# Spreading UV light core for sewer liners, 6 x 1000 W

## Who needs it and why
- We supply curing rigs to contractors who line old sewers with resin-soaked glass-fibre hose.
- They need a UV light core for large sewers: a lamp carrier, winched through the inflated liner to cure it.

## What it must do
- Carry six 1000 W lamps, evenly placed round the pipe, through DN 1000 to DN 1600, and adjust itself inside the liner.
- Pass a 600 mm manhole when closed, at no more than 1400 mm long.
- Weigh no more than 30 kg, so that two people can lift it.
- Open fully within 90 s, stay open if power fails, and let the crew close it with a hand tool.
- Press on the soft liner with no more than 2000 N in total.
- Stand a 2000 N pull at either end.
- Show the pipe ahead, and report the liner's temperature at three places and the air's at one.
- Let gloved hands change a lamp without tools.

## Where it works
- Outdoors and wet, in air of 0 to 80 °C, beside lamps at 400 °C.

## What it connects to
- The lorry's cable, through a connector with an M42 x 1.5 panel thread.
- Supplies of 130 V and 8 A for each lamp (starting pulse under 1 kV), 48 V at 4 A, 30 V and 12 V, with an RS-485 pair and a coaxial line.
- Up to three cores run in a train. Each passes on the supply for those beyond it; only the leading one looks ahead.

## Volume and cost
- 30 a year.
- A premium product: a core stuck in a half-cured liner costs far more than the core.

**Design reasoning**

**From a 600 mm manhole to a 1600 mm pipe**

The core has to grow nearly threefold in diameter, inside the liner, with nobody near it. I take 130 mm wheels and hinge the legs 65 mm from the axis. In DN 1600 the wheel centres then stand at 735 mm, or 670 mm out from the hinges.

Two plain legs folded end to end fail at once. Even if they could stand upright they would need 670 mm each, and 2 x 670 + 130 = 1470 mm is over the length limit. So the front and rear legs must overlap, and I let each pair cross as a scissor. Three scissors at 120 degrees centre the core. Each leg is hinged on a slider at one end of the body and carries twin wheels at the other. It crosses its partner 250 mm along, and its axle lies 815 mm along and 97 mm to the side.

The axle's radius is 65 + 815 sin a + 97 cos a. At 2.5 degrees that is 197 mm and at 49 degrees 744 mm. With the wheel and the twins' spacing, the core opens to 1620 mm over the treads. Closed, it is 1253 mm long.

Closed, the core rests on four bought castors clamped to the lower legs, about 20 mm lower than the wheels. They set the closed diameter: about 585 mm if one is swivelled straight outward, against 537 mm over the wheels.

**A lever that changes tenfold**

Each millimetre of slider travel moves the wheels 22 mm when closed and 2.2 mm when open. The hard moment is the first. In the bottom of DN 1000 the core first rises on its castors, about 0.7 mm per millimetre of wheel travel, so lifting 29 kg takes 284 N x 22 x 0.7 = 4.4 kN on the two sliders together. With joint friction and castors scrubbing sideways I reckon on 12 kN, still to be tested.

A gas spring of that force is simple, but fully open it would press on the liner with 12 / 2.2 = 5.5 kN. A ball screw needs less torque, but it runs back under load and would need a brake. I choose a Tr16x2 lead screw, right-handed on one half and left-handed on the other, which draws both sliders inward. Its lead angle is 2.4 degrees and its friction angle 7.7 degrees at a friction of 0.13, so it holds without power. The two thrusts cancel in the screw.

At 24% efficiency, both nuts together give 2π x 0.24 / 0.002 m = 750 N per newton metre. Lifting then needs 12 000 / 750 = 16 N m. The sealed 48 V gearmotor gives 15 N m continuously and 22 N m at peak, which covers a hard first second. The peak is hardest on the screw's drive end: counted as a round bar of 8 mm, its width over the flats, it bears 219 MPa of shear, where its steel of 500 MPa yields at about 290. The all-metal Oldham coupling is rated at 30 N m. At 45 rpm the 104 mm stroke takes 69 s.

The motor's controller limits torque by position, so that the wheels together press with 1600 N: 14 N m in DN 1000 and 5 N m in DN 1600. On meeting that limit it draws the wheels back 20 mm, since the legs themselves spring by about 11 mm under it in DN 1000. All other closing is limited to 10 N m, because a run into the end stop puts the full 7.5 kN on one of the screw's two angular-contact bearings. At a thread friction of 0.08 it is about 11 kN, and bearings and circlip hold only 8 kN, so they must be made stronger. For closing by hand there is a hexagon on the motor, behind a screw plug, with a clutch that slips at the same torque.

**Legs**

At the liner limit of 2000 N, and with the core's weight, a lower wheel pair bears (2000 + 284) / 6 = 381 N. In DN 1000 the lever from the axle to the end of the crossing's weld is 475 mm, and a 30 x 2 tube has a section modulus of 1155 mm³. That gives 157 MPa. Stainless 304 would stand it as welded, but the six legs with their heads and lugs would then weigh 10 kg, and the core nearly 34 kg without cables. In 6061 they weigh 3.5 kg. As welded, though, 6061 keeps only about 115 MPa of yield beside a weld. So the legs are bent twice, get their heads and crossing lugs TIG-welded on with a filler that hardens too, and are then heat-treated to T6, which restores the strength there. The bores for the bushes are finished afterwards, since quenching warps the legs. The pivots run in dry bronze bushes, since nobody greases them in a sewer. The wheels are polyamide, crowned so that they don't stand on an edge in a round pipe.

**Lamps that follow the wall**

Lamps fixed at the closed circle would stand 645 mm from a DN 1600 wall. I put each lamp on a 330 mm arm hinged to a star on the front slider. A 97 mm strut from a fixed collar lifts the arm, and a parallel rod keeps the lamp level. The same screw thus moves the lamps out to about 410 mm from that wall, and by the square of the distance they give it nearly 2.5 times the light. In DN 1000 they stand 240 mm off. The price is a flat linkage when closed: it stops 2.4 mm of slider travel short of dead centre, so play in its joints matters.

Each lamp plugs into a ceramic holder and is kept by a toggle latch. Its silicone cable has a free loop behind the holder to take up the swing.

**Two dry rooms and a wet spine**

The sliders are driven by pins through slots in the central tube, so that tube can't be sealed. I let it drain and keep water out of the hubs instead. Three stainless conduits carry the wiring from hub to hub; their 14 mm bore takes a 10.5 mm trunk and a 3 mm lead. A lip seal closes the screw's way into the motor's room. Two telescoping tubes and two spiral spring covers keep dirt off the thread. The motor stands at the rear, away from the lamps.

The front socket takes either the camera or the jumper cable to the next core. Three square posts between the scissors carry infrared sensors, and one of them also the air probe. A small board in a box on the rear hub reads them.

**Making thirty a year**

Thirty sets don't pay for moulds or casting patterns. The hubs are milled from 4 inch hexagon bar, the central tubes turned from 72 x 4 tube, the sliders and boxes milled from 6061, and the covers and lamp carriers laser-cut from 5052 sheet. Screw, gearmotor, coupling, castors, lamps, holders and connectors are bought.

The drive is built and run in the open on its bearing block. It then slides into the central tube, and pins join it to the sliders. The hubs follow, then three lamp linkages, the scissors, the other three linkages and the wheels.

**The check**

Three changes, the stronger hand clutch, the stronger screw bearings with their circlip and the lower liner limit, are still missing from the model that follows. They hold up its release.

- Six 1000 W lamps, evenly placed: met, 60 degrees apart.
- DN 1000 to 1600: met, 1620 mm fully open.
- 600 mm manhole: met at about 585 mm. The castors should trail, not point outward.
- Length: met, 1253 mm against 1400 mm.
- Mass: met as drawn by my sum, about 28.7 kg against 30 kg, but the stronger clutch and bearings must fit into what is left. Without cables the core weighs 27.2 kg. The 39 cores of the trunks, 1.1 m long at 20 g/m, add 0.9 kg, six lamp cables of 0.8 m at 85 g/m add 0.4 kg, and the leads and earths about 0.2 kg. The aluminium legs have to be tested for their welds' strength, for flexing nearly three times as far as steel, and for their heat beside the lamps.
- Opening time: met, 69 s at full speed, which leaves 20 s for creeping up to the stop. The first lift is to be tested.
- Holding without power: met by the screw's angle, 2.4 degrees against a friction angle of 4.7 even at a friction of 0.08.
- Closing by hand: missed after a hard lift. A screw that has pressed with the 22 N m peak needs about 11 N m to come free, and the clutch slips at 10. It must slip at 15 N m instead, and the screw's bearings, their circlip and the end stop have to be worked out anew for a run into the stop at a thread friction of 0.08, 15 x 750 N x 2300 / 1600 = 16 kN, which may cost room and weight. Winding takes 52 x 156 = 8100 turns, so a cordless drill; the buyer has to say whether that counts as a hand tool.
- Force on the liner: missed at low friction, and to be tested. It is 1600 N at a thread friction of 0.13, but about 2300 N at 0.08, against 2000 N. The controller's limit must come down to 1600 x 2000 / 2300 = 1390 N, and each core must be calibrated in gauge rings.
- 2000 N pull: the lug's web bears 2000 N x 30 mm / 576 mm³ = 104 MPa and its foot about as much, which 304 stands, yielding at about 205 MPa. The bought snap hook is to be tested at the full pull.
- Picture and four temperatures: met by the camera, three infrared sensors and the air probe.
- Lamp change with gloves: the latches need no tools, but the room for gloved hands isn't shown and has to be tried.
- Water, 80 °C air and lamps at 400 °C: to be tested, the motor, boards and lamp cables above all.
- Cable, supplies and train: to be tested for heat, with 36 contacts at 8 A side by side, and for the starting pulse of up to 1 kV on contacts rated at 500 V. The rear connector has the M42 x 1.5 thread and 38 power contacts, and the front socket passes on 26.
- 30 a year: met, with no special tooling.
- Cost: not costed.

design.py (build123d, millimetres) builds the pieces and their assembly, and ends with product, the parts list, where each made piece names the folder of its shop programs. Its other words: bodies: what moves as one, the first standing still; joins: how the copies of a body hold; joints: a tree, each at 0 in the pose drawn; stops: copies that meet at the end of a range; loops: pins that close a linkage; couples: gears, screws, belts and cables; springs: their two ends; cables: drawn only; order: each copy with the way it comes from, and how far; show: about six seconds of the product at work; yearly: how many are made in a year; spec: the ratings, loads, sizes and flows of such a product; drives: what moves each axis; tools: tool points with their payload; unit: two parts of one bought reducer or screw. Part 1 of 4:

FILE: design.py
"""Spreading UV light core, 6 x 1000 W, for curing sewer liners of DN 1000 to 1600.

The core's axis is y and the camera looks along -y. On each face or corner of the triangular body,
t runs sideways (clockwise from the front) and r outward from the axis.
"""
import math

from build123d import *


# Threads and standard parts
PITCH = {2.5: 0.45, 3: 0.5, 4: 0.7, 5: 0.8, 6: 1, 8: 1.25, 10: 1.5}
CLEAR = {2.5: 2.7, 3: 3.4, 4: 4.5, 5: 5.5, 6: 6.6}
CAP_HEAD = {2.5: (4.5, 2), 3: (5.5, 2.5), 4: (7, 3), 5: (8.5, 4), 6: (10, 5)}  # ISO 4762: head, key
BUTTON_HEAD = {3: (5.7, 2), 4: (7.6, 2.5), 5: (9.5, 3), 8: (14, 5)}  # ISO 7380: head, key
BEARING_BORE, BEARING_D, BEARING_W, BEARING_RING = 12, 28, 8, 17.1  # 6001-2RS
LEAD_IN, SPIGOT_PLAY = 0.5, 0.15
M4_TAP, BOARD_TAP, MODULE_TAP = 8, 6, 6.5  # thread depths
SET_SCREW_L, BONDED_T = 12, 1
THIRDS = (0, 120, 240)
CORNERS = (60, 180, 300)

# Scissors
PIVOT_R, LEG_T = 65, 16
LEG_D, LEG_WALL, LEG_BEND_R = 30, 2, 150
KNEE_U, ANKLE_U, AXLE_U, LEG_RISE = 385, 600, 815, 97
CROSS_U, CROSS_V = 250, 26
TILT, TILT_SHUT, TILT_OPEN = 10, 2.5, 49
VENT_D, VENT_AT = 3, 0.45
HEAD_D, HEAD_W, HEAD_SEAT, HEAD_SOCKET_D = 35, 44, 7.5, 30.2
FORK_PIN_D, FORK_BUSH_D, FORK_BUSH_L, FORK_BUSH_FLANGE, FLANGE_T = 12, 14, 8, 20, 1
CROSS_PIN_D, CROSS_BUSH_D, CROSS_BUSH_L, CROSS_BUSH_FLANGE = 16, 18, 12, 24
PIN_PLAY, END_PLAY = 0.04, 0.2
LUG_R, LUG_FOOT, LUG_DROP, LUG_TOE = 13.5, 25, 17, 3
LUG_W = 2 * LEG_T - 2 * FLANGE_T - END_PLAY
CROSS_PIN_L, CROSS_HEAD_T, CROSS_WASHER_T = 4 * LEG_T + END_PLAY, 3, 2
PIN_GROOVE_D, PIN_GROOVE_W = 10, 6

# Wheels
WHEEL_D, WHEEL_W, WHEEL_T, WHEEL_CROWN, WHEEL_EDGE = 130, 42, 50, 4, 6
WHEEL_HUB_D, WHEEL_HUB_L, WHEEL_BORE, DISH_D, DISH_FLOOR_D = 40, 34, 24, 110, 98
POCKET_D, POCKET_CIRCLE, POCKETS, WHEEL_WEB = 32, 76, 6, 5
WHEEL_SEAT_D, WHEEL_FLOAT = BEARING_D - 0.1, 0.3  # pressed; if the polyamide swells, its shoulders keep it between the bearings
STUB_D, AXLE_COLLAR_D, AXLE_COLLAR_L, AXLE_TAP = BEARING_BORE - 0.02, 16, 1, 17
WHEEL_SEAT_T = HEAD_W / 2 + AXLE_COLLAR_L
RIM_Z = WHEEL_T - WHEEL_W / 2 - WHEEL_SEAT_T
STUB_END = WHEEL_SEAT_T + WHEEL_HUB_L - 0.3
SPACER_D, SPACER_BORE, SPACER_L = 16, 12.2, WHEEL_HUB_L - 2 * BEARING_W

# Castors
CLAMP_U, CLAMP_L, CLAMP_W, CLAMP_UP, CLAMP_DOWN, CLAMP_GAP, CLAMP_SCREW_X = 668, 64, 30, 21, 33, 1, 23
CLAMP_SINK_D, CLAMP_SINK, CLAMP_TAP = 11, 6.5, 14
CASTOR_D, CASTOR_W, CASTOR_H, CASTOR_TRAIL, CASTOR_EDGE, CASTOR_SWIVEL = 65, 24, 84, 22, 7, 60

# Spine and screw
TUBE_D, TUBE_BORE = 72, 64  # the stock of spine and motor tube
SPINE_D, SPINE_END, SEAT_D, SEAT_L = 70, 300, 65, 25
SPINE_SCREW_Z, SPOT_D, SPOT_DEEP, COLLAR_DOG_D, DRAIN_D, DRAIN_Y = (283, 294), 10, 0.5, 5.2, 8, 90
SLOT_W, SLOT_SPARE = 10.2, 1  # the rear slots are longer at each end, so that the front pins alone are the stops
SLOT_EDGE, DRAIN_SINK_D = 0.3, 9  # broken edges, which the guide strips and the crew's hands pass over
SCREW_D, SCREW_LEAD, SCREW_WAIST_D, SCREW_WAIST_L = 16, 2, 13.4, 76  # Tr16x2 to ISO 2904: root 13.5, nut's core 14
SCREW_END_D, SCREW_FLATS, LOCKNUT_T, SCREW_FRICTION = 10, 8, 6, 0.13
NUT_D, NUT_FLANGE_D, NUT_FLANGE_T, NUT_SCREW_R, NUT_SCREW_ANGLE, NUT_TAP = 26, 56, 6, 22, 24, 11.5
NUT_NOSE, NUT_TAIL_L, NUT_TAIL_PLAY = (18.8, 4), 10, 0.3
CARRIER_D, CARRIER_L, CARRIER_NOTCH = 62, 32, 16
DRIVE_PIN_D, DRIVE_PIN_L, DRIVE_SEAT_D, DRIVE_HOLE_D, DRIVE_HOLE_R = 10, 24, 9.96, 10.1, 19.5
SPIRAL_BORE, SPIRAL_D, SPIRAL_COILS, RECESS_D, RECESS_Z = 19, 27.5, 6, 28, -6  # the spring covers of the screw's ends
SCREW_TUBE_DS, SCREW_TUBE_WALL, SCREW_TUBE_L = (22, 25), 1, 245  # the telescope that covers its middle
CONDUIT_D, CONDUIT_WALL, CONDUIT_R, CONDUIT_SEAT_D, TUBE_EDGE = 15, 0.5, 23, 15.2, 0.3
CONDUIT_GLUED_L, CONDUIT_FRONT_L, CONDUIT_FLOAT, CONDUIT_SEAL_Z = 20, 33, 1, 3
TRUNK_D, TRUNK_R, LEAD_D, LEAD_R = 10.5, 21.3, 3, 28.4  # in each conduit one trunk and one lead: 13.5 in a bore of 14
FRONT_BEARING_D, FRONT_BEARING_W, FRONT_BEARING_RING, FRONT_FLOAT = 24, 6, 15.5, 2  # 6901-2RS, which floats clear of its seat's floor

# Bearing block, motor and motor tube, with z from the spine's rear end
BLOCK_FLANGE_T, BLOCK_STEP, BLOCK_END, BLOCK_WEB_D, BLOCK_SEAL_Z = 3, 24, 32, 22, 28.5
MOUTH_D, MOUTH_RAMP, TUBE_SCREW_Z, TUBE_SCREW_ANGLE = 66, 1.5, (9, 20), 20  # the wider mouth carries the screw holes clear over the O-ring
SHAFT_SEAL_D, SHAFT_SEAL_W, SLEEVE_D, SLEEVE_BORE, THRUST_Z = 26, 7, 17, 12.05, 10  # lip seal DIN 3760; two 7001 bearings, 12 x 28 x 8
CIRCLIP_GROOVE_D, CIRCLIP_GROOVE_W, CIRCLIP_T, CIRCLIP_WALL = 29.4, 1.3, 1.14, 2.4  # a spiral ring in the groove of DIN 472, 28 mm
COUPLING_D, COUPLING_L, COUPLING_HUB, COUPLING_Z = 30, 34, 15, 35
STAY_D, STAY_BORE, STAY_L, STAY_R, STAY_TAP = 10, 6.2, 40, 26.5, 12
MOTOR_PLATE_D, MOTOR_PLATE_T, MOTOR_NOTCH, MOTOR_NOTCH_R = 63, 10, 20, 30.5
MOTOR_D, GEARBOX_L, MOTOR_L, MOTOR_PILOT, MOTOR_CIRCLE = 42, 66, 170, 25, 35
MOTOR_SHAFT_D, MOTOR_SHAFT_L, MOTOR_FLATS = 12, 28, 10
MOTOR_NM, MOTOR_PEAK_NM, MOTOR_RPM, CLOSING_NM, WALL_NEWTONS = 15, 22, 45, 10, 1600
NECK_L, STUB_L, LIP_L, WELD_PREP = 165, 6, 3, 1

# Sliders
SLIDER_T, SLIDER_BORE, SLIDER_PLAY = 40, 71, 0.3
GUIDE_W, GUIDE_T, GUIDE_GROOVE_W, GUIDE_Z = 9.5, 1.5, 9.7, 12  # guide strips in closed grooves
GUIDE_D = SPINE_D + SLIDER_PLAY + 2 * GUIDE_T
FORK_W, FORK_TOP, FORK_FLOOR, SLIDER_CORNER = 72, 86, 44, 6.5
FORK_GAP = HEAD_W + 2 * FLANGE_T + END_PLAY
FORK_OUT = LEG_T + FORK_W / 2
FORK_SET_T = LEG_T + (FORK_W + FORK_GAP) / 4
STAR_T, STAR_BORE, STAR_FACE, STAR_TOP, STAR_LUG, STAR_CORNER, STAR_SCREW = 24, 72, 42, 78, 12, 4.5, (42, 32)

# Lamp linkage
LINK_T, LINK_BUSH_D, LINK_BUSH_L, LINK_BUSH_FLANGE, LINK_LEAD_IN, LINK_EDGE = 8, 8, 9.5, 12, 0.3, 0.3
LINK_PIN_D, LINK_PIN_L, LINK_THREAD, LINK_TAP, LINK_HOLE_D = 6, 10, 9.5, 11.5, 5.1  # ISO 7379
ARM_L, ARM_W, ARM_BOSS_D, STRUT_L, STRUT_W, ROD_W, EYE_D = 330, 16, 22, 97, 14, 9, 14
ARM_R, ARM_Y, ROD_OFFSET = 54, 37, (-10, 16)
FACE_LINK_T, CORNER_LINK_T = FORK_OUT, 25
LINK_STEP = LINK_T + FLANGE_T
CLIP_AT, CLIP_UP = (45, 200), 9
LOOP_R, LOOP_BACK, LOOP_OUT = 32, 38, 20  # the lamp cable's free loop behind its holder, which stands off the pivots' screw heads
COLLAR_Y, COLLAR_T, COLLAR_BORE, COLLAR_TOP, TENON_TOP = -20, 16.6, 70.3, 62, 83

# Lamps
LAMP_T, LAMP_UP, LAMP_BACK = 58, 38, 69
LAMP_D, LAMP_L, LAMP_COLLAR_D, LAMP_COLLAR_L, LAMP_BASE_D, LAMP_BASE_L = 35, 113, 52, 12, 30, 20
HOLDER_D, HOLDER_L, HOLDER_FLAT, HOLDER_SCREWS, HOLDER_ENTRY, LATCH_SCREWS = 46, 44, 22, ((8, -13), (8, 13)), 13, (7, 15)
SHEET_T, SHEET_BEND_R, TAB_H, TAB_END, TAB_CORNER, ENTRY_D = 4, 5, 42, 82, 8, 11.5
CARRIER_EARTH, TOOTHED_T = (-45, 46), 0.5

# Sensor posts
POST_W, POST_WALL, POST_FOOT, POST_TOP, POST_SCREW_T, POST_SCREW_R = 20, 1.5, 67, 172, 3.8, 75
POST_PLATE_W, POST_PLATE_T, POST_PLATE_CORNER, IR_D, IR_L, IR_FLANGE_T, IR_SCREW_AT = 32, 4, 3, 12, 26, 2, 12.5
SHIELD_D, SHIELD_WALL, SHIELD_L, SHIELD_R, POST_LEAD_D, PROBE_PLUG_D = 16, 1.5, 40, 108, 6, 12.7
POST_DRAIN_D, LEAD_CLIP_D, LEAD_CLIP_R, LEAD_CLIP_TAP = 3, 6, 42, 7

# Hubs: 4 inch hexagon bar with three corners milled off
HUB_HEX, HUB_FACE, HUB_L, HUB_BORE, END_EDGE = 101.6, 36, 106, 62, 1
SPIGOT_D, SPIGOT_L, SPIGOT_TAP, FRONT_FLOOR, REAR_WALL = SEAT_D - SPIGOT_PLAY, 24, 11.5, 14, 20
TERMINAL_H, TERMINAL_SEAT, HUB_EARTH_R, HUB_EARTH_ANGLE, HUB_EARTH_TAP = 34, 24, 23, -28, 9
CAP_T, CAP_SPIGOT_D, CAP_SPIGOT_L, REBATE_W, REBATE_R, REBATE_DEEP = 14, 61.9, 10, 62, 32.5, 4
SEAL_CORD, SEAL_GROOVE_W, SEAL_GROOVE_DEEP = 2, 2.8, 1.55
THIN_CORD, THIN_GROOVE_W, THIN_GLAND = 1.5, 2, 1.2  # the small O-rings, squeezed by a fifth
SOCKET_D, SOCKET_OUT_D, SOCKET_L, SOCKET_FLOOR, SOCKET_BODY_D = 50, 56, 28, 3, 44
RELIEF_D, RELIEF_L, RELIEF_ANGLE = 52, 12.5, 20  # the camera's O-ring passes the lock screws' holes untouched
PLUG_THREAD, PLUG_PITCH, PLUG_L, PLUG_HEAD_D, PLUG_HEAD_T, PLUG_SEAT_D = 36, 1.5, 16, 42, 5, 43  # DIN 908
COVER_W, COVER_L, COVER_T, COVER_CORNER, GASKET_T, GASKET_SET = 66, HUB_L + CAP_T, 4, 3, 1, 0.85
COVER_SCREW_T, COVER_SCREW_AT, COVER_TAP = 26.5, (9, 43, 77, 111), 9
WINDOW_W, WINDOW_AT, WINDOW_CORNER = 38, (35, 102), 7
GLAND_D, GLAND_HOLE_D, GLAND_T, GLAND_AT, LAMP_CABLE_D = 12, 12.3, (-10, 10), 85, 7
BOX_H, BOX_ROOF, BOX_WALL, BOX_END, BOX_RIB, BOX_WAIST, BOX_CORNER = 58, 3, 3, 15, 10, 44, 6.5
CONNECTOR_THREAD, CONNECTOR_PITCH, CONNECTOR_BACK = 42, 1.5, 22
POD_W, POD_H, POD_AT, POD_WALL, POD_CORNER, POD_LEDGE, POD_LEDGE_H = 40, 33, (8, 112), 3, 5.5, 11, 7
JACK_D, JACK_PITCH, JACK_T, JACK_Z, JACK_BACK, JACK_OUTLET = 5, 0.5, 5, (9, 18.5), 4.5, (12, 0, 14)  # M5 connectors to IEC 61076-2-105
SENSOR_BOARD, SENSOR_BOARD_HOLES, BOARD_T = (30, 94), (20, 86), 1.6
TOW_SEAT, TOW_AT, TOW_SCREWS, TOW_FOOT_W, TOW_FOOT_T, TOW_HEEL = 54, 93, (-22, -37), 14, 12, -45
TOW_WEB_T, TOW_WEB_W, TOW_EYE, TOW_EYE_D, TOW_TAP, TOW_FILLET, TOW_RIDE = 6, 24, 42, 12, 15, 4, 1.1
HOOK_WIRE, HOOK_L, HOOK_SMALL, HOOK_LARGE, HOOK_GATE = 7, 70, 8.5, 13.5, (6, 34)  # DIN 5299 C
CHAIN_WIRE, CHAIN_PITCH, CHAIN_W = 5, 35, 20  # DIN 763
CHAIN_BENDS, CHAIN_HEADINGS = (0, 0, 0, 15, 80) + (90,) * 7, (0, 0, 0, 0, -20, -50, -50, -5, 40, 65, 65, 30)
PLUGS_X, PLUGS_Y = -9, (-22, -10, 2, 14, 28)  # the sensor board's plugs

# Camera: 105 long, 80 at the front, 50 at the plug
CAMERA_D, CAMERA_OUT, CAMERA_NECK_D, CAMERA_CONE, CAMERA_SHOULDER, CAMERA_NOSE = 80, 60, 56, (4, 20), 43, 53
CAMERA_PLUG_D, CAMERA_PLUG_L, CAMERA_THREAD, CAMERA_PITCH, CAMERA_RELIEF = 49.9, 35, 75, 1, (73.4, 2)
CAMERA_ROOM_D, CAMERA_LEDGE, CAMERA_MID_D, CAMERA_WEB, CAMERA_BACK_D = 62, 46, 46, (14, 24), 40
INSERT_D, INSERT_L, INSERT_NOSE = 42, 8, (38, 10)
LOCK_GROOVE_D, LOCK_GROOVE_W, LOCK_SCREW_L, CAMERA_SEAL_Z = 47, 6, 20, -20
FLUTES, FLUTE_D, FLUTE_DEEP, FLUTE_L = 36, 4, 0.5, 9
WINDOW_D, WINDOW_T, APERTURE_D, WINDOW_GASKET_T, WINDOW_GASKET_SET = 71, 3, 66, 2, 1.6
MODULE_D, MODULE_FLANGE, MODULE_SCREW_R, MODULE_LEAD_D = 30, (44, 3), 19, 5
LED_BOARD_D, LED_BOARD_BORE, LED_SCREW_R = 61, 32, 27

MIN_Z = (Align.CENTER, Align.CENTER, Align.MIN)
MAX_Z = (Align.CENTER, Align.CENTER, Align.MAX)


def sin(a):
    return math.sin(math.radians(a))


def cos(a):
    return math.cos(math.radians(a))


def turned(t, r, angle):
    """The point (t, r) of the face or corner that lies at this angle, clockwise from the top."""
    return t * cos(angle) + r * sin(angle), r * cos(angle) - t * sin(angle)


def slider_at(tilt):
    return CROSS_U * cos(tilt) - CROSS_V * sin(tilt)


SLIDER_Y, SLIDER_SHUT, SLIDER_OPEN = slider_at(TILT), slider_at(TILT_SHUT), slider_at(TILT_OPEN)
ARM_TILT = math.degrees(math.acos((SLIDER_Y - ARM_Y + COLLAR_Y) / 2 / STRUT_L))
COVER_R = HUB_FACE + GASKET_SET
LEG_PATH = [(0, HEAD_SEAT, 0), (0, KNEE_U, 0), (-LEG_T, ANKLE_U, LEG_RISE), (-LEG_T, AXLE_U - HEAD_SEAT, LEG_RISE)]
COVER_SCREWS = [(side * COVER_SCREW_T, at) for side in (-1, 1) for at in COVER_SCREW_AT]
LOCK_AT = COVER_SCREW_AT[0]
WINDOW_L, WINDOW_MID = WINDOW_AT[1] - WINDOW_AT[0], sum(WINDOW_AT) / 2
MOTOR_Z = BLOCK_END + STAY_L + MOTOR_PLATE_T
LOCKNUT_Z, JOURNAL_END = THRUST_Z + 2 * BEARING_W, COUPLING_Z - 1
STAYS = [turned(0, STAY_R, a) for a in THIRDS]
NUT_SCREWS = [turned(0, NUT_SCREW_R, a + NUT_SCREW_ANGLE) for a in THIRDS]
CONDUITS = [turned(0, CONDUIT_R, a) for a in CORNERS]
IR_SCREWS = [(i * IR_SCREW_AT, j * IR_SCREW_AT) for i in (-1, 1) for j in (-1, 1)]
MOTOR_SCREWS = [turned(0, MOTOR_CIRCLE / 2, 45 + 90 * k) for k in range(4)]
MODULE_SCREWS = [(-MODULE_SCREW_R, 0), (MODULE_SCREW_R, 0)]
LED_SCREWS = [turned(0, LED_SCREW_R, a) for a in CORNERS]
BOARD_SCREWS = [(i * SENSOR_BOARD_HOLES[0] / 2, j * SENSOR_BOARD_HOLES[1] / 2) for i in (-1, 1) for j in (-1, 1)]
POD_L, POD_MID, POD_SEAT = POD_AT[1] - POD_AT[0], sum(POD_AT) / 2, POD_H - POD_WALL - POD_LEDGE_H
EARTH = Pos(0, COVER_L, BOX_H / 2) * Rot(-90, 0, 0)
FRONT_EARTH, BLOCK_EARTH = (Pos(*turned(0, HUB_EARTH_R, HUB_EARTH_ANGLE), z) for z in (FRONT_FLOOR, BLOCK_END))
JACKS = [Pos(side * JACK_T, POD_AT[1], z) * Rot(-90, 0, 90 - 90 * side) for side in (1, -1) for z in JACK_Z]
CLIP_SEATS = [Rot(0, 0, a) * Pos(0, LEAD_CLIP_R) * Rot(0, 180, 0) for a in CORNERS]
GLASS_Z = CAMERA_NOSE + WINDOW_GASKET_SET
SLANT = Vector(LEG_PATH[2]) - Vector(LEG_PATH[1])
VENT_WAY = SLANT.cross(Vector(1, 0, 0)).normalized()
VENT = Vector(LEG_PATH[1]) + SLANT * VENT_AT + VENT_WAY * LEG_D / 2


def radial(angle, r, z, t=0):
    """On a piece that lies along its own z: a place whose z points outward."""
    return Rot(0, 0, -angle) * Pos(t, r, z) * Rot(-90, 0, 0)


def sideways(angle, t, r, z):
    """On a piece that lies along its own z: a place whose z points along t."""
    return Rot(0, 0, -angle) * Pos(t, r, z) * Rot(0, 90, 0)


def on_cover(angle, end, r=COVER_R):
    """A cover's place on a hub whose cap ends at z = end: its y runs inward from there."""
    return radial(angle, r, end)


def hole(d, depth):
    Cylinder(d / 2, depth, align=MAX_Z, mode=Mode.SUBTRACT)


def tap_drill(d, depth, pitch=None):
    """Diameter and depth of the drill under a blind thread."""
    pitch = pitch or PITCH[d]
    return round(d - pitch, 1), depth + 2 * pitch


def tapped(d, depth, pitch=None):
    hole(d, depth)
    hole(*tap_drill(d, depth, pitch))


def outline(points):
    """A face from corners (x, y) or (x, y, radius)."""
    with BuildSketch() as s:
        with BuildLine():
            Polyline(*[p[:2] for p in points], close=True)
        make_face()
        for p in points:
            if len(p) > 2 and p[2]:
                fillet(s.vertices().sort_by_distance((p[0], p[1], 0))[0], p[2])
    face = s.face()
    return face if face.normal_at().Z > 0 else -face


def spun(points):
    """The section (radius, z) of a turned piece, standing in the XZ plane."""
    return Plane.XZ * outline(points)


def tube_section(outside, bore):
    """Both are points (radius, z) from one end to the other."""
    return spun(outside + bore[::-1])


def threefold(sector):
    return outline([(*turned(p[0], p[1], a), *p[2:]) for a in THIRDS for p in sector])


def hexagon(across):
    with BuildSketch() as s:
        RegularPolygon(across / 2, 6, major_radius=False)
    return s.sketch


def notched(d, width, r, bore):
    """A disc with three notches for the conduits or cables."""
    with BuildSketch() as s:
        Circle(d / 2)
        Circle(bore / 2, mode=Mode.SUBTRACT)
        with PolarLocations(r + d / 4, 3, start_angle=30):
            SlotCenterToCenter(d / 2, width, mode=Mode.SUBTRACT)
    return s.sketch


# Body

def spine_end():
    """From the bore's end, out through the seat of a spigot, to the outside."""
    c, r = LEAD_IN, SEAT_D / 2
    return [(TUBE_BORE / 2, SPINE_END - SEAT_L - 1), (r, SPINE_END - SEAT_L), (r, SPINE_END - c), (r + c, SPINE_END),
            (SPINE_D / 2 - c, SPINE_END), (SPINE_D / 2, SPINE_END - 3 * c)]


def spine_slot(end):
    with BuildSketch() as s:
        SlotCenterToCenter(SLIDER_SHUT - SLIDER_OPEN + 2 * SLOT_SPARE * (end < 0), SLOT_W, rotation=90)
    return s.sketch


SLOT_Z = (SLIDER_SHUT + SLIDER_OPEN) / 2
DRAINS = [radial(180, SPINE_D / 2, end * DRAIN_Y) for end in (-1, 1)]


def make_spine():
    through = SPINE_D - TUBE_BORE
    with BuildPart() as p:
        revolve(spun(spine_end() + [(r, -z) for r, z in reversed(spine_end())]), Axis.Z)
        for a in THIRDS:
            for end in (-1, 1):
                extrude(radial(a, SPINE_D / 2, end * SLOT_Z) * spine_slot(end), amount=-through, mode=Mode.SUBTRACT)
        way = p.faces().sort_by(SortBy.AREA)[-1]
        chamfer([e for e in way.edges() if e.bounding_box().size.Z < SPINE_END and abs(e.center().Z) < SPINE_END - SEAT_L], SLOT_EDGE)
        with Locations([radial(a, SPINE_D / 2, end * z) for a in THIRDS for end in (-1, 1) for z in SPINE_SCREW_Z]):
            hole(SPOT_D, SPOT_DEEP)
            hole(CLEAR[5], through)
        with Locations([radial(a, SPINE_D / 2, -COLLAR_Y) for a in THIRDS]):
            hole(COLLAR_DOG_D, through)
        with Locations(DRAINS):
            hole(DRAIN_D, through)
            Cone(DRAIN_D / 2, DRAIN_SINK_D / 2, (DRAIN_SINK_D - DRAIN_D) / 2, align=MAX_Z, mode=Mode.SUBTRACT)
    return p.part


def hub_outline():
    half = (HUB_HEX / 2 - HUB_FACE * cos(30)) / sin(30)
    return threefold([(-half, HUB_FACE), (half, HUB_FACE), turned(0, HUB_HEX / 2 / cos(30), 60)])


def window_outline():
    with BuildSketch() as s:
        with Locations((0, WINDOW_MID)):
            RectangleRounded(WINDOW_W, WINDOW_L, WINDOW_CORNER)
    return s.sketch


def tow_seat():
    with BuildSketch() as s:
        with Locations((0, 1 - TOW_HEEL)):
            Rectangle(HUB_FACE, 1 - TOW_HEEL + HUB_L - TOW_AT, align=(Align.CENTER, Align.MAX))
    return s.sketch


def hub_features():
    """What both hubs share: the covers' windows and screw holes, and the seat of the tow lug."""
    for a in THIRDS:
        extrude(on_cover(a, COVER_L, HUB_FACE) * window_outline(), amount=-HUB_FACE / 2, mode=Mode.SUBTRACT)
    with Locations([on_cover(a, COVER_L, HUB_FACE) * Pos(t, at) for a in THIRDS for t, at in COVER_SCREWS if at > CAP_T]):
        tapped(4, COVER_TAP)
    extrude(radial(180, TOW_SEAT, TOW_AT) * tow_seat(), amount=HUB_FACE, mode=Mode.SUBTRACT)
    with Locations([radial(180, TOW_SEAT, TOW_AT + x) for x in TOW_SCREWS]):
        tapped(6, TOW_TAP)


def spigot():
    """From the seat of the screw's spring cover round the spigot to its shoulder."""
    c = LEAD_IN
    return [(RECESS_D / 2, RECESS_Z), (RECESS_D / 2, c - SPIGOT_L), (RECESS_D / 2 + c, -SPIGOT_L),
            (SPIGOT_D / 2 - c, -SPIGOT_L), (SPIGOT_D / 2, c - SPIGOT_L), (SPIGOT_D / 2, 0)]


SPIGOT_SCREWS = [radial(a, SPIGOT_D / 2, z - SPINE_END) for a in THIRDS for z in SPINE_SCREW_Z]
CONDUIT_SEATS = [Pos(x, y, -SPIGOT_L) * Rot(180, 0, 0) for x, y in CONDUITS]


def spigot_features(seat, through):
    with Locations(SPIGOT_SCREWS):
        tapped(5, SPIGOT_TAP)
    with Locations(CONDUIT_SEATS):
        Cone(CONDUIT_SEAT_D / 2, CONDUIT_SEAT_D / 2 + LEAD_IN, LEAD_IN, align=MAX_Z, mode=Mode.SUBTRACT)
        hole(CONDUIT_SEAT_D, seat)
        hole(CONDUIT_D - 2 * CONDUIT_WALL, through)


def front_bearing_seat():
    r, floor = FRONT_BEARING_D / 2, RECESS_Z + FRONT_BEARING_W + FRONT_FLOAT
    return [(r, floor), (r, RECESS_Z + LEAD_IN), (r + LEAD_IN, RECESS_Z)]


def front_room():
    return [(HUB_BORE / 2 + 1, HUB_L), (HUB_BORE / 2, HUB_L - 2), (HUB_BORE / 2, FRONT_FLOOR)]


def make_front_hub():
    with BuildPart() as p:
        extrude(hub_outline(), amount=HUB_L)
        revolve(spun([(0, RECESS_Z), *spigot(), (0, 0)]), Axis.Z)
        revolve(spun([(0, front_bearing_seat()[0][1]), *front_bearing_seat(), (0, RECESS_Z)]), Axis.Z, mode=Mode.SUBTRACT)
        revolve(spun([(0, HUB_L), *front_room(), (0, FRONT_FLOOR)]), Axis.Z, mode=Mode.SUBTRACT)
        spigot_features(CONDUIT_FRONT_L, SPIGOT_L + FRONT_FLOOR)
        with Locations([(x, y, CONDUIT_SEAL_Z) for x, y in CONDUITS]):
            Cylinder(CONDUIT_D / 2 + THIN_GLAND, THIN_GROOVE_W, mode=Mode.SUBTRACT)
        with Locations((0, 0, FRONT_FLOOR)):
            tapped(4, M4_TAP)  # for the terminal block
        with Locations(FRONT_EARTH):
            tapped(4, HUB_EARTH_TAP)
        hub_features()
    return p.part


def weld_stub():
    """From the rear hub's open end over the lip that centres the motor tube to the hub's front face."""
    lip, r = (MOUTH_D - SPIGOT_PLAY) / 2, SPINE_D / 2
    return [(lip - 0.3, -STUB_L - LIP_L), (lip, 0.3 - STUB_L - LIP_L), (lip, -STUB_L), (r - WELD_PREP, -STUB_L), (r, WELD_PREP - STUB_L), (r, 0)]


def make_rear_hub():
    """One piece with its end wall, so that no joint crosses under the boxes' gaskets."""
    with BuildPart() as p:
        extrude(hub_outline(), amount=COVER_L)
        chamfer(p.edges().group_by(Axis.Z)[-1], END_EDGE)
        revolve(spun([(0, -STUB_L - LIP_L), *weld_stub(), (0, 0)]), Axis.Z)
        with Locations((0, 0, COVER_L - REAR_WALL)):
            hole(TUBE_BORE, COVER_L)
        with Locations((0, 0, COVER_L)):
            hole(PLUG_SEAT_D, PLUG_HEAD_T)
            hole(PLUG_THREAD, REAR_WALL)
        with Locations(CLIP_SEATS):
            tapped(3, LEAD_CLIP_TAP)
        hub_features()
        end_features(COVER_L)
    return p.part


def block_rear():
    """From the bearing block's flange over its stepped rear spigot, with the O-ring's groove, to its end."""
    c, wide, narrow, floor = LEAD_IN, (MOUTH_D - SPIGOT_PLAY) / 2, SPIGOT_D / 2, SEAT_D / 2 - THIN_GLAND
    near, far = BLOCK_SEAL_Z - THIN_GROOVE_W / 2, BLOCK_SEAL_Z + THIN_GROOVE_W / 2
    return [(TUBE_D / 2, BLOCK_FLANGE_T), (wide, BLOCK_FLANGE_T), (wide, BLOCK_STEP - c), (narrow, BLOCK_STEP),
            (narrow, near), (floor, near), (floor, far), (narrow, far), (narrow, BLOCK_END - c), (narrow - c, BLOCK_END)]


def block_bore():
    """From the rear: the bearings' seat, the web and the lip seal's seat."""
    c, r, seal = LEAD_IN, BEARING_D / 2, SHAFT_SEAL_D / 2
    return [(r + c, BLOCK_END), (r, BLOCK_END - c), (r, THRUST_Z), (BLOCK_WEB_D / 2, THRUST_Z),
            (BLOCK_WEB_D / 2, RECESS_Z + SHAFT_SEAL_W), (seal, RECESS_Z + SHAFT_SEAL_W), (seal, RECESS_Z + 2 * c), (seal + 0.3, RECESS_Z)]


def tube_screws(r):
    return [radial(a + TUBE_SCREW_ANGLE, r, z) for a in THIRDS for z in TUBE_SCREW_Z]


def make_bearing_block():
    with BuildPart() as p:
        revolve(spun([*spigot(), (TUBE_D / 2, 0), *block_rear(), *block_bore()]), Axis.Z)
        with Locations((0, 0, LOCKNUT_Z + CIRCLIP_GROOVE_W)):
            hole(CIRCLIP_GROOVE_D, CIRCLIP_GROOVE_W)
        spigot_features(CONDUIT_GLUED_L, SPIGOT_L + BLOCK_END)
        with Locations(tube_screws((MOUTH_D - SPIGOT_PLAY) / 2)):
            tapped(5, SPIGOT_TAP)
        with Locations([(x, y, BLOCK_END) for x, y in STAYS]):
            tapped(6, STAY_TAP)
        with Locations(BLOCK_EARTH):
            tapped(4, HUB_EARTH_TAP)
    return p.part


def motor_tube_outside():
    end, prep = NECK_L - STUB_L, (TUBE_D - SPINE_D) / 2 + WELD_PREP
    return [(TUBE_D / 2, BLOCK_FLANGE_T), (TUBE_D / 2, end - prep), (TUBE_D / 2 - prep, end)]


def motor_tube_bore():
    c, mouth, seat, end = LEAD_IN, MOUTH_D / 2, SEAT_D / 2, NECK_L - STUB_L
    return [(mouth + c, BLOCK_FLANGE_T), (mouth, BLOCK_FLANGE_T + c), (mouth, BLOCK_STEP + c), (seat, BLOCK_STEP + c + MOUTH_RAMP), (seat, BLOCK_END + 1),
            (TUBE_BORE / 2, BLOCK_END + 2), (TUBE_BORE / 2, end - LIP_L - c), (mouth, end - LIP_L - c), (mouth, end)]


def make_motor_tube():
    with BuildPart() as p:
        revolve(tube_section(motor_tube_outside(), motor_tube_bore()), Axis.Z)
        with Locations(tube_screws(TUBE_D / 2)):
            hole(SPOT_D, SPOT_DEEP)
            hole(CLEAR[5], TUBE_D - TUBE_BORE)
    return p.part


def seal_groove(d, z):
    """An O-ring groove in a shaft, with z rising."""
    return [(d / 2, z - SEAL_GROOVE_W / 2), (d / 2 - SEAL_GROOVE_DEEP, z - SEAL_GROOVE_W / 2),
            (d / 2 - SEAL_GROOVE_DEEP, z + SEAL_GROOVE_W / 2), (d / 2, z + SEAL_GROOVE_W / 2)]


def cap_spigot():
    r = CAP_SPIGOT_D / 2
    return [(r - LEAD_IN, -CAP_SPIGOT_L), (r, LEAD_IN - CAP_SPIGOT_L), *seal_groove(CAP_SPIGOT_D, -CAP_SPIGOT_L / 2), (r, 0), (0, 0)]


def rebates():
    with BuildSketch() as s:
        with PolarLocations(REBATE_R + HUB_FACE / 4, 3, start_angle=90):
            RectangleRounded(HUB_FACE / 2, REBATE_W, 2.5)
    return s.sketch


def end_screws(end):
    return [on_cover(a, end, HUB_FACE) * Pos(t, at) for a in THIRDS for t, at in COVER_SCREWS if at < CAP_T]


def end_features(end):
    """What the front cap and the rear hub's end share: the rebates and the covers' last screw holes."""
    extrude(Pos(0, 0, end) * rebates(), amount=-REBATE_DEEP, mode=Mode.SUBTRACT)
    with Locations(end_screws(end)):
        tapped(4, COVER_TAP)


def camera_socket():
    ramp, floor = (RELIEF_D - SOCKET_D) / 2 * cos(RELIEF_ANGLE) / sin(RELIEF_ANGLE), SOCKET_FLOOR - SOCKET_L
    return [(RELIEF_D / 2 + LEAD_IN, CAP_T), (RELIEF_D / 2, CAP_T - LEAD_IN), (RELIEF_D / 2, CAP_T - RELIEF_L), (SOCKET_D / 2, CAP_T - RELIEF_L - ramp),
            (SOCKET_D / 2, floor), (SOCKET_BODY_D / 2, floor), (SOCKET_BODY_D / 2, -SOCKET_L)]


def make_front_cap():
    with BuildPart() as p:
        extrude(hub_outline(), amount=CAP_T)
        chamfer(p.edges().group_by(Axis.Z)[-1], END_EDGE)
        revolve(spun([(0, -SOCKET_L), (SOCKET_OUT_D / 2, -SOCKET_L), (SOCKET_OUT_D / 2, -CAP_SPIGOT_L), *cap_spigot()]), Axis.Z)
        revolve(spun([(0, CAP_T), *camera_socket(), (0, -SOCKET_L)]), Axis.Z, mode=Mode.SUBTRACT)
        with Locations([radial(a, HUB_FACE, CAP_T - LOCK_AT) for a in THIRDS]):
            hole(5, HUB_FACE / 2)
        end_features(CAP_T)
    return p.part


def cover_outline():
    with BuildSketch() as s:
        RectangleRounded(COVER_W, COVER_L, COVER_CORNER, align=(Align.CENTER, Align.MIN))
    return s.sketch


def cover_plate(thickness):
    with BuildPart() as p:
        extrude(cover_outline(), amount=thickness)
        with Locations([(t, at, thickness) for t, at in COVER_SCREWS]):
            hole(CLEAR[4], thickness)
    return p.part


def make_blind_cover():
    with BuildPart() as p:
        add(cover_plate(COVER_T))
        with Locations((0, WINDOW_MID, COVER_T)):
            hole(GLAND_HOLE_D, COVER_T)  # for the vent that lets both hubs breathe as they cool
    return p.part


def make_gland_cover():
    with BuildPart() as p:
        add(cover_plate(COVER_T))
        with Locations([(t, GLAND_AT, COVER_T) for t in GLAND_T]):
            hole(GLAND_HOLE_D, COVER_T)
        with Locations((0, LOCK_AT, COVER_T)):
            hole(CLEAR[5], COVER_T)
    return p.part


def make_rear_gasket():
    with BuildPart() as p:
        add(cover_plate(GASKET_T))
        extrude(window_outline(), amount=GASKET_T, mode=Mode.SUBTRACT)
    return p.part


def make_cover_gasket():
    with BuildPart() as p:
        add(make_rear_gasket())
        with Locations((0, LOCK_AT, GASKET_T)):
            hole(CLEAR[5], GASKET_T)
    return p.part


def box_room():
    with BuildSketch() as s:
        with Locations((0, (BOX_END + COVER_L - BOX_WALL) / 2)):
            RectangleRounded(BOX_WAIST, COVER_L - BOX_WALL - BOX_END, BOX_CORNER)
        for a, b in zip(COVER_SCREW_AT, COVER_SCREW_AT[1:]):
            start, end = max(a + BOX_RIB / 2, BOX_END), b - BOX_RIB / 2
            with Locations((0, (start + end) / 2)):
                RectangleRounded(COVER_W - 2 * BOX_WALL, end - start, BOX_CORNER)
    return s.sketch


def make_connector_box():
    with BuildPart() as p:
        extrude(cover_outline(), amount=BOX_H)
        extrude(box_room(), amount=BOX_H - BOX_ROOF, mode=Mode.SUBTRACT)
        with Locations([(t, at, BOX_H) for t, at in COVER_SCREWS]):
            hole(CLEAR[4], BOX_H)
        with Locations(Pos(0, 0, BOX_H / 2) * Rot(90, 0, 0)):
            hole(CONNECTOR_THREAD, BOX_END)
        with Locations(EARTH):
            hole(CLEAR[4], BOX_WALL)
    return p.part


def pod_outline(inset=0, ends=0):
    with BuildSketch() as s:
        with Locations((0, POD_MID)):
            RectangleRounded(POD_W - 2 * inset, POD_L - 2 * (inset + ends), POD_CORNER)
    return s.sketch


def make_sensor_box():
    with BuildPart() as p:
        add(cover_plate(COVER_T))
        extrude(pod_outline(), amount=POD_H)
        extrude(pod_outline(POD_WALL), amount=POD_SEAT, mode=Mode.SUBTRACT)
        extrude(pod_outline(POD_WALL, POD_LEDGE), amount=POD_H - POD_WALL, mode=Mode.SUBTRACT)
        with Locations(JACKS):
            hole(JACK_D, POD_WALL)
        with Locations([Pos(x, POD_MID + y, POD_SEAT) * Rot(180, 0, 0) for x, y in BOARD_SCREWS]):
            tapped(3, BOARD_TAP)
    return p.part


def make_sensor_board():
    with BuildPart() as p:
        with BuildSketch():
            RectangleRounded(*SENSOR_BOARD, 4)
            with Locations(BOARD_SCREWS):
                Circle(3.2 / 2, mode=Mode.SUBTRACT)
        extrude(amount=BOARD_T)
    return p.part


def tow_outline():
    """The lug from the side: x along the core, y away from its seat."""
    r = TOW_WEB_W / 2
    with BuildSketch() as s:
        add(outline([(TOW_HEEL, 0), (r, 0), (r, TOW_EYE), (-r, TOW_EYE), (-r, TOW_FOOT_T, TOW_FILLET + 0.5), (TOW_HEEL, TOW_FOOT_T)]))
        with Locations((0, TOW_EYE)):
            Circle(r)
    return s.sketch


def make_tow_lug():
    with BuildPart() as p:
        extrude(tow_outline(), amount=TOW_FOOT_W / 2, both=True)
        with Locations([(0, TOW_FOOT_T, side * (TOW_WEB_T + TOW_FOOT_W) / 2) for side in (-1, 1)]):
            Box(2 * TOW_WEB_W, 2 * TOW_EYE, TOW_FOOT_W, align=(Align.CENTER, Align.MIN, Align.CENTER), mode=Mode.SUBTRACT)
        with Locations((0, TOW_EYE, TOW_WEB_T)):
            hole(TOW_EYE_D, 2 * TOW_WEB_T)
        with Locations([Pos(x, TOW_FOOT_T) * Rot(-90, 0, 0) for x in TOW_SCREWS]):
            hole(CLEAR[6], TOW_FOOT_T)
    return p.part


# Spreading drive

def conduit_outside():
    """Its rear end is glued into the bearing block, and its front end floats in an O-ring of the front hub."""
    r, rear, front = CONDUIT_D / 2, SPIGOT_L - SPINE_END - CONDUIT_GLUED_L, SPINE_END - SPIGOT_L + CONDUIT_FRONT_L - CONDUIT_FLOAT
    return [(r, rear), (r, front - 3 * TUBE_EDGE), (r - TUBE_EDGE, front)]


def make_conduit():
    outside = conduit_outside()
    with BuildPart() as p:
        revolve(tube_section(outside, [(CONDUIT_D / 2 - CONDUIT_WALL, z) for _, z in outside[::2]]), Axis.Z)
    return p.part


def screw_tube(d):
    with BuildPart() as p:
        add(ring(d, d - 2 * SCREW_TUBE_WALL, SCREW_TUBE_L))
        chamfer(p.edges().filter_by(GeomType.CIRCLE), TUBE_EDGE)
    return p.part


def make_inner_screw_tube():
    return screw_tube(SCREW_TUBE_DS[0])


def make_outer_screw_tube():
    return screw_tube(SCREW_TUBE_DS[1])


def sleeve_outside():
    return [(SLEEVE_D / 2 - LEAD_IN, RECESS_Z), (SLEEVE_D / 2, RECESS_Z + 3 * LEAD_IN), (SLEEVE_D / 2, THRUST_Z)]


def sleeve_bore():
    gland, floor = BEARING_BORE / 2 + THIN_GLAND, THRUST_Z - THIN_GROOVE_W
    return [(SLEEVE_BORE / 2, RECESS_Z), (SLEEVE_BORE / 2, floor), (gland, floor), (gland, THRUST_Z)]


def make_seal_sleeve():
    """The lip seal runs on it, and an O-ring in its end shuts the way along the journal."""
    with BuildPart() as p:
        revolve(tube_section(sleeve_outside(), sleeve_bore()), Axis.Z)
    return p.part


def make_nut_carrier():
    with BuildPart() as p:
        extrude(notched(CARRIER_D, CARRIER_NOTCH, CONDUIT_R, NUT_D), amount=CARRIER_L / 2, both=True)
        chamfer([e for e in p.edges().filter_by(GeomType.CIRCLE) if e.radius == NUT_D / 2], LEAD_IN)
        with Locations([radial(a, CARRIER_D / 2, 0) for a in THIRDS]):
            hole(DRIVE_HOLE_D, CARRIER_D / 2 - DRIVE_HOLE_R)
        with Locations([(x, y, CARRIER_L / 2) for x, y in NUT_SCREWS]):
            tapped(5, NUT_TAP)
    return p.part


def make_motor_plate():
    with BuildPart() as p:
        extrude(notched(MOTOR_PLATE_D, MOTOR_NOTCH, MOTOR_NOTCH_R, MOTOR_PILOT), amount=MOTOR_PLATE_T / 2, both=True)
        with Locations([(x, y, MOTOR_PLATE_T / 2) for x, y in MOTOR_SCREWS]):
            hole(CLEAR[4], MOTOR_PLATE_T)
        with Locations([(x, y, MOTOR_PLATE_T / 2) for x, y in STAYS]):
            hole(CLEAR[6], MOTOR_PLATE_T)
    return p.part


def slider_outline():
    left, right, r = LEG_T - FORK_W / 2, FORK_OUT, SLIDER_CORNER
    a, b = LEG_T - FORK_GAP / 2, LEG_T + FORK_GAP / 2
    return threefold([(left, 39, r), (left, FORK_TOP, 1), (a, FORK_TOP, 1), (a, FORK_FLOOR, r), (b, FORK_FLOOR, r),
                      (b, FORK_TOP, 1), (right, FORK_TOP, 1), (right, 36, r), (42, 14, 2 * r)])


def make_slider():
    with BuildPart() as p:
        extrude(slider_outline(), amount=SLIDER_T / 2, both=True)
        Cylinder(SLIDER_BORE / 2, SLIDER_T, mode=Mode.SUBTRACT)
        chamfer([e for e in p.edges().filter_by(GeomType.CIRCLE) if e.radius == SLIDER_BORE / 2], LEAD_IN)
        with Locations((0, 0, -GUIDE_Z), (0, 0, GUIDE_Z)):
            Cylinder(GUIDE_D / 2, GUIDE_GROOVE_W, mode=Mode.SUBTRACT)
        with Locations([sideways(a, FORK_OUT, PIVOT_R, 0) for a in THIRDS]):
            hole(FORK_PIN_D, FORK_W)
        with Locations([radial(a, PIVOT_R, 0) for a in THIRDS]):
            hole(DRIVE_SEAT_D, PIVOT_R / 2)
        with Locations([(*turned(FORK_SET_T, PIVOT_R, a), SLIDER_T / 2) for a in THIRDS]):
            hole(5, SLIDER_T / 2)
            hole(5 - PITCH[5], SLIDER_T)
        with Locations([Pos(*turned(*STAR_SCREW, a), -SLIDER_T / 2) * Rot(180, 0, 0) for a in THIRDS]):
            tapped(4, M4_TAP)
    return p.part


def meeting(face_t, corner_t):
    """Where a flank of a face's lug meets a flank of the next corner's."""
    return face_t, (face_t * cos(60) - corner_t) / sin(60)


def star_outline():
    r, f, c = STAR_CORNER, FACE_LINK_T, CORNER_LINK_T
    return threefold([(-8, STAR_FACE, r), (f - STAR_LUG, STAR_FACE, r), (f - STAR_LUG, STAR_TOP, 2), (f, STAR_TOP, 2), (*meeting(f, c - STAR_LUG), r),
                      (*turned(c - STAR_LUG, STAR_TOP, 60), 2), (*turned(c, STAR_TOP, 60), 2), (*turned(c, 36, 60), r)])


STAR_PIVOTS = [sideways(a, t, ARM_R + dr, SLIDER_T / 2 - ARM_Y - dy)
               for angles, t in ((THIRDS, FACE_LINK_T), (CORNERS, CORNER_LINK_T)) for a in angles for dy, dr in ((0, 0), ROD_OFFSET)]


def make_lamp_star():
    with BuildPart() as p:
        extrude(star_outline(), amount=-STAR_T)
        hole(STAR_BORE, STAR_T)
        with Locations([turned(*STAR_SCREW, a) for a in THIRDS]):
            hole(CLEAR[4], STAR_T)
        with Locations(STAR_PIVOTS):
            tapped(5, STAR_LUG)
    return p.part


def collar_outline():
    r, f, c, half = STAR_CORNER, FACE_LINK_T - LINK_STEP, CORNER_LINK_T - LINK_STEP, COLLAR_T / 2
    return threefold([(-12, STAR_FACE, r), (f - STAR_LUG, STAR_FACE, r), (f - STAR_LUG, COLLAR_TOP, 2), (f, COLLAR_TOP, 2), (*meeting(f, -half), r),
                      (*turned(-half, TENON_TOP, 60), 2), (*turned(half, TENON_TOP, 60), 2), (*turned(half, COLLAR_TOP, 60), r),
                      (*turned(c, COLLAR_TOP, 60), 2), (*turned(c, 39, 60), r)])


COLLAR_PIVOTS = [sideways(a, t - LINK_STEP, ARM_R, 0) for angles, t in ((THIRDS, FACE_LINK_T), (CORNERS, CORNER_LINK_T)) for a in angles]


def make_collar():
    with BuildPart() as p:
        extrude(collar_outline(), amount=COLLAR_T / 2, both=True)
        Cylinder(COLLAR_BORE / 2, COLLAR_T, mode=Mode.SUBTRACT)
        chamfer([e for e in p.edges().filter_by(GeomType.CIRCLE) if e.radius == COLLAR_BORE / 2], LEAD_IN)
        with Locations([radial(a, STAR_FACE, 0) for a in THIRDS]):
            hole(5, STAR_FACE / 2)  # the screws' tips stand in holes of the spine
        with Locations(COLLAR_PIVOTS[:3]):
            hole(5, STAR_LUG)
        with Locations(COLLAR_PIVOTS[3:]):
            tapped(5, LINK_TAP)
        with Locations([Pos(*turned(POST_SCREW_T, POST_SCREW_R, a), -COLLAR_T / 2) * Rot(180, 0, 0) for a in CORNERS]):
            tapped(4, M4_TAP)
    return p.part


# Legs and wheels

def make_leg():
    with BuildPart() as p:
        with BuildLine() as path:
            FilletPolyline(*LEG_PATH, radius=LEG_BEND_R)
        with BuildSketch(Plane(LEG_PATH[0], z_dir=(0, 1, 0))):
            Circle(LEG_D / 2)
            Circle(LEG_D / 2 - LEG_WALL, mode=Mode.SUBTRACT)
        sweep(path=path.wire())
        with Locations(Plane(VENT + VENT_WAY, z_dir=VENT_WAY)):
            hole(VENT_D, LEG_D / 4)
    return p.part


def head_socket():
    """The leg's tube comes in along y; its bore stays open through the head."""
    with Locations(Pos(0, HEAD_D, 0) * Rot(-90, 0, 0)):
        hole(HEAD_SOCKET_D, HEAD_D - HEAD_SEAT)
        hole(LEG_D - 2 * LEG_WALL, 2 * HEAD_D)


def make_pivot_head():
    with BuildPart() as p:
        Cylinder(HEAD_D / 2, HEAD_W)
        Cylinder(FORK_BUSH_D / 2, HEAD_W, mode=Mode.SUBTRACT)
        chamfer(p.edges().filter_by(GeomType.CIRCLE), LEAD_IN)
        head_socket()
    return p.part


def axle_profile():
    c, r = LEAD_IN, STUB_D / 2
    return [(r - c, STUB_END), (r, STUB_END - c), (r, WHEEL_SEAT_T), (AXLE_COLLAR_D / 2, WHEEL_SEAT_T), (AXLE_COLLAR_D / 2, HEAD_W / 2),
            (HEAD_D / 2 - c, HEAD_W / 2), (HEAD_D / 2, HEAD_W / 2 - c)]


def make_axle_head():
    with BuildPart() as p:
        half = [(0, STUB_END), *axle_profile()]
        revolve(spun(half + [(r, -z) for r, z in reversed(half)]), Axis.Z)
        with Locations(Pos(0, 0, STUB_END), Pos(0, 0, -STUB_END) * Rot(180, 0, 0)):
            tapped(8, AXLE_TAP)
        head_socket()
    return p.part


def lug_outline():
    toe = LUG_TOE - LUG_DROP
    lean = math.degrees(math.atan2(-toe, LUG_FOOT) + math.asin(LUG_R / math.hypot(LUG_FOOT, toe)))
    apex = toe + LUG_FOOT * math.tan(math.radians(lean))
    return outline([(-LUG_FOOT, -LUG_DROP), (LUG_FOOT, -LUG_DROP), (LUG_FOOT, toe), (0, apex, LUG_R), (-LUG_FOOT, toe)])


def make_crossing_lug():
    with BuildPart() as p:
        extrude(lug_outline(), amount=LUG_W / 2, both=True)
        Cylinder(CROSS_BUSH_D / 2, LUG_W, mode=Mode.SUBTRACT)
        chamfer([e for e in p.edges().filter_by(GeomType.CIRCLE) if e.radius == CROSS_BUSH_D / 2], LEAD_IN)
        with Locations((0, -CROSS_V)):
            Cylinder(LEG_D / 2, 3 * LUG_FOOT, rotation=(0, 90, 0), mode=Mode.SUBTRACT)
    return p.part

def make_fork_pin():
    with BuildPart() as p:
        Cylinder((FORK_PIN_D - PIN_PLAY) / 2, FORK_W)
        chamfer(p.edges().filter_by(GeomType.CIRCLE), LEAD_IN)
        with Locations((0, 0, FORK_SET_T - LEG_T)):
            Cylinder(FORK_PIN_D, PIN_GROOVE_W, mode=Mode.SUBTRACT)
            Cylinder(PIN_GROOVE_D / 2, PIN_GROOVE_W)
    return p.part


def cross_pin_profile():
    c, r, head = LEAD_IN, (CROSS_PIN_D - PIN_PLAY) / 2, CROSS_BUSH_FLANGE / 2
    return [(r - c, CROSS_PIN_L), (r, CROSS_PIN_L - c), (r, 0), (head, 0), (head, c - CROSS_HEAD_T), (head - c, -CROSS_HEAD_T)]


def make_crossing_pin():
    with BuildPart() as p:
        revolve(spun([(0, CROSS_PIN_L), *cross_pin_profile(), (0, -CROSS_HEAD_T)]), Axis.Z)
        with Locations((0, 0, CROSS_PIN_L)):
            tapped(8, AXLE_TAP)
    return p.part


def tread():
    """The wheel's rim in section (radius, z), crowned and with round edges."""
    edge, top = WHEEL_D / 2 - WHEEL_CROWN, RIM_Z + WHEEL_W
    with BuildSketch() as s:
        with BuildLine():
            ThreePointArc((edge, RIM_Z), (WHEEL_D / 2, RIM_Z + WHEEL_W / 2), (edge, top))
            Polyline((edge, top), (0, top), (0, RIM_Z), (edge, RIM_Z))
        make_face()
        fillet(s.vertices().group_by(Axis.X)[-1], WHEEL_EDGE)
    return s.sketch


def make_wheel():
    c, seat, top, shoulder = LEAD_IN, WHEEL_SEAT_D / 2, RIM_Z + WHEEL_W, WHEEL_HUB_L - BEARING_W - WHEEL_FLOAT
    with BuildPart() as p:
        revolve(Plane.XZ * tread(), Axis.Z)
        Cylinder(WHEEL_HUB_D / 2, RIM_Z, align=MIN_Z)
        revolve(spun([(0, 0), (seat + c, 0), (seat, c), (seat, BEARING_W), (WHEEL_BORE / 2, BEARING_W), (WHEEL_BORE / 2, shoulder),
                      (seat, shoulder), (seat, WHEEL_HUB_L - c), (seat + c, WHEEL_HUB_L), (DISH_FLOOR_D / 2, WHEEL_HUB_L),
                      (DISH_D / 2, top), (0, top)]), Axis.Z, mode=Mode.SUBTRACT)
        with Locations((0, 0, WHEEL_HUB_L - WHEEL_WEB)), PolarLocations(POCKET_CIRCLE / 2, POCKETS):
            hole(POCKET_D, WHEEL_HUB_L)
    return p.part


def ring(d, bore, length):
    with BuildPart() as p:
        Cylinder(d / 2, length, align=MIN_Z)
        Cylinder(bore / 2, length, align=MIN_Z, mode=Mode.SUBTRACT)
    return p.part


def make_wheel_spacer():
    return ring(SPACER_D, SPACER_BORE, SPACER_L)


def clamp_outline():
    with BuildSketch() as s:
        SlotOverall(CLAMP_L, CLAMP_W)
    return s.sketch


def make_clamp_base():
    with BuildPart() as p:
        extrude(Pos(0, 0, -CLAMP_DOWN) * clamp_outline(), amount=CLAMP_DOWN - CLAMP_GAP / 2)
        Cylinder(LEG_D / 2, CLAMP_L, rotation=(90, 0, 0), mode=Mode.SUBTRACT)
        hole(10, CLAMP_DOWN)
        with Locations([(side * CLAMP_SCREW_X, 0, -CLAMP_GAP / 2) for side in (-1, 1)]):
            tapped(6, CLAMP_TAP)
    return p.part


def make_clamp_cap():
    with BuildPart() as p:
        extrude(Pos(0, 0, CLAMP_GAP / 2) * clamp_outline(), amount=CLAMP_UP - CLAMP_GAP / 2)
        chamfer(p.edges().group_by(Axis.Z)[-1], 1)
        Cylinder(LEG_D / 2, CLAMP_L, rotation=(90, 0, 0), mode=Mode.SUBTRACT)
        with Locations([(side * CLAMP_SCREW_X, 0, CLAMP_UP) for side in (-1, 1)]):
            hole(CLAMP_SINK_D, CLAMP_SINK)
            hole(CLEAR[6], CLAMP_UP)
    return p.part


# Lamp linkage and sensor posts

def link(length, width, holes, bosses=(), edge=0):
    with BuildPart() as p:
        with BuildSketch():
            with Locations((length / 2, 0)):
                SlotCenterToCenter(length, width)
            for x, d in bosses:
                with Locations((x, 0)):
                    Circle(d / 2)
            for x, d in holes:
                with Locations((x, 0)):
                    Circle(d / 2, mode=Mode.SUBTRACT)
        extrude(amount=LINK_T)
        if edge:
            chamfer([e for face in p.faces().filter_by(Plane.XY) for e in face.outer_wire().edges()], edge)
        with Locations([(x, 0) for x, d in holes if d == LINK_BUSH_D]):
            Cone(LINK_BUSH_D / 2 + LINK_LEAD_IN, LINK_BUSH_D / 2, LINK_LEAD_IN, align=MIN_Z, mode=Mode.SUBTRACT)
    return p.part


def make_lamp_arm():
    return link(ARM_L, ARM_W, [(x, LINK_BUSH_D) for x in (0, STRUT_L, ARM_L)] + [(x, 3) for x in CLIP_AT], [(STRUT_L, ARM_BOSS_D)], LINK_EDGE)


def make_lamp_rod():
    return link(ARM_L, ROD_W, [(0, LINK_BUSH_D), (ARM_L, LINK_BUSH_D)], [(0, EYE_D), (ARM_L, EYE_D)], LINK_EDGE)


def make_lamp_strut():
    return link(STRUT_L, STRUT_W, [(0, LINK_BUSH_D), (STRUT_L, 5)])


def carrier_side(front):
    """The carrier's side plate from x = front back to the pivots of arm (the origin) and rod."""
    low, high = LAMP_UP - TAB_H / 2, LAMP_UP + TAB_H / 2
    return [(front, low), (-36, low, 10), (-4, -11, 7), (12, -3, 7), (0, 26, 10), (-45, high, 10), (front, high)]


def carrier_holes(link_t):
    """Holes in the tab: height over the arm's pivot, distance from the link face, diameter."""
    return [(LAMP_UP + r, LAMP_T + t - link_t, CLEAR[4]) for t, r in HOLDER_SCREWS] + [(LAMP_UP, LAMP_T + HOLDER_ENTRY - link_t, ENTRY_D)]


def lamp_carrier(link_t):
    outer, reach = SHEET_BEND_R + SHEET_T, TAB_END - link_t
    with BuildPart() as p:
        extrude(outline(carrier_side(outer - LAMP_BACK)), amount=-SHEET_T)
        with BuildSketch(Plane.XZ.offset(-LAMP_UP)):
            with Locations((outer - LAMP_BACK, SHEET_BEND_R)):
                Circle(outer)
                Circle(SHEET_BEND_R, mode=Mode.SUBTRACT)
                Rectangle(outer, outer, align=Align.MAX, mode=Mode.INTERSECT)
        extrude(amount=TAB_H / 2, both=True)
        low, high = LAMP_UP - TAB_H / 2, LAMP_UP + TAB_H / 2
        tab = Plane.YZ.offset(-LAMP_BACK)
        extrude(tab * outline([(low, SHEET_BEND_R), (high, SHEET_BEND_R), (high, reach, TAB_CORNER), (low, reach, TAB_CORNER)]), amount=SHEET_T)
        for y, z, d in carrier_holes(link_t):
            with Locations(tab.location * Pos(y, z, SHEET_T)):
                hole(d, SHEET_T)
        with Locations((0, 0), ROD_OFFSET):
            hole(LINK_HOLE_D, SHEET_T)
        with Locations(CARRIER_EARTH):
            hole(CLEAR[4], SHEET_T)
    return p.part


def make_face_carrier():
    return lamp_carrier(FACE_LINK_T)


def make_corner_carrier():
    return lamp_carrier(CORNER_LINK_T)


POST_SCREW, POST_LEAD, POST_DRAIN = (Pos(t, POST_W / 2, r) * Rot(-90, 0, 0) for t, r in ((POST_SCREW_T, POST_SCREW_R), (0, SHIELD_R), (0, POST_TOP - 2 * POST_DRAIN_D)))
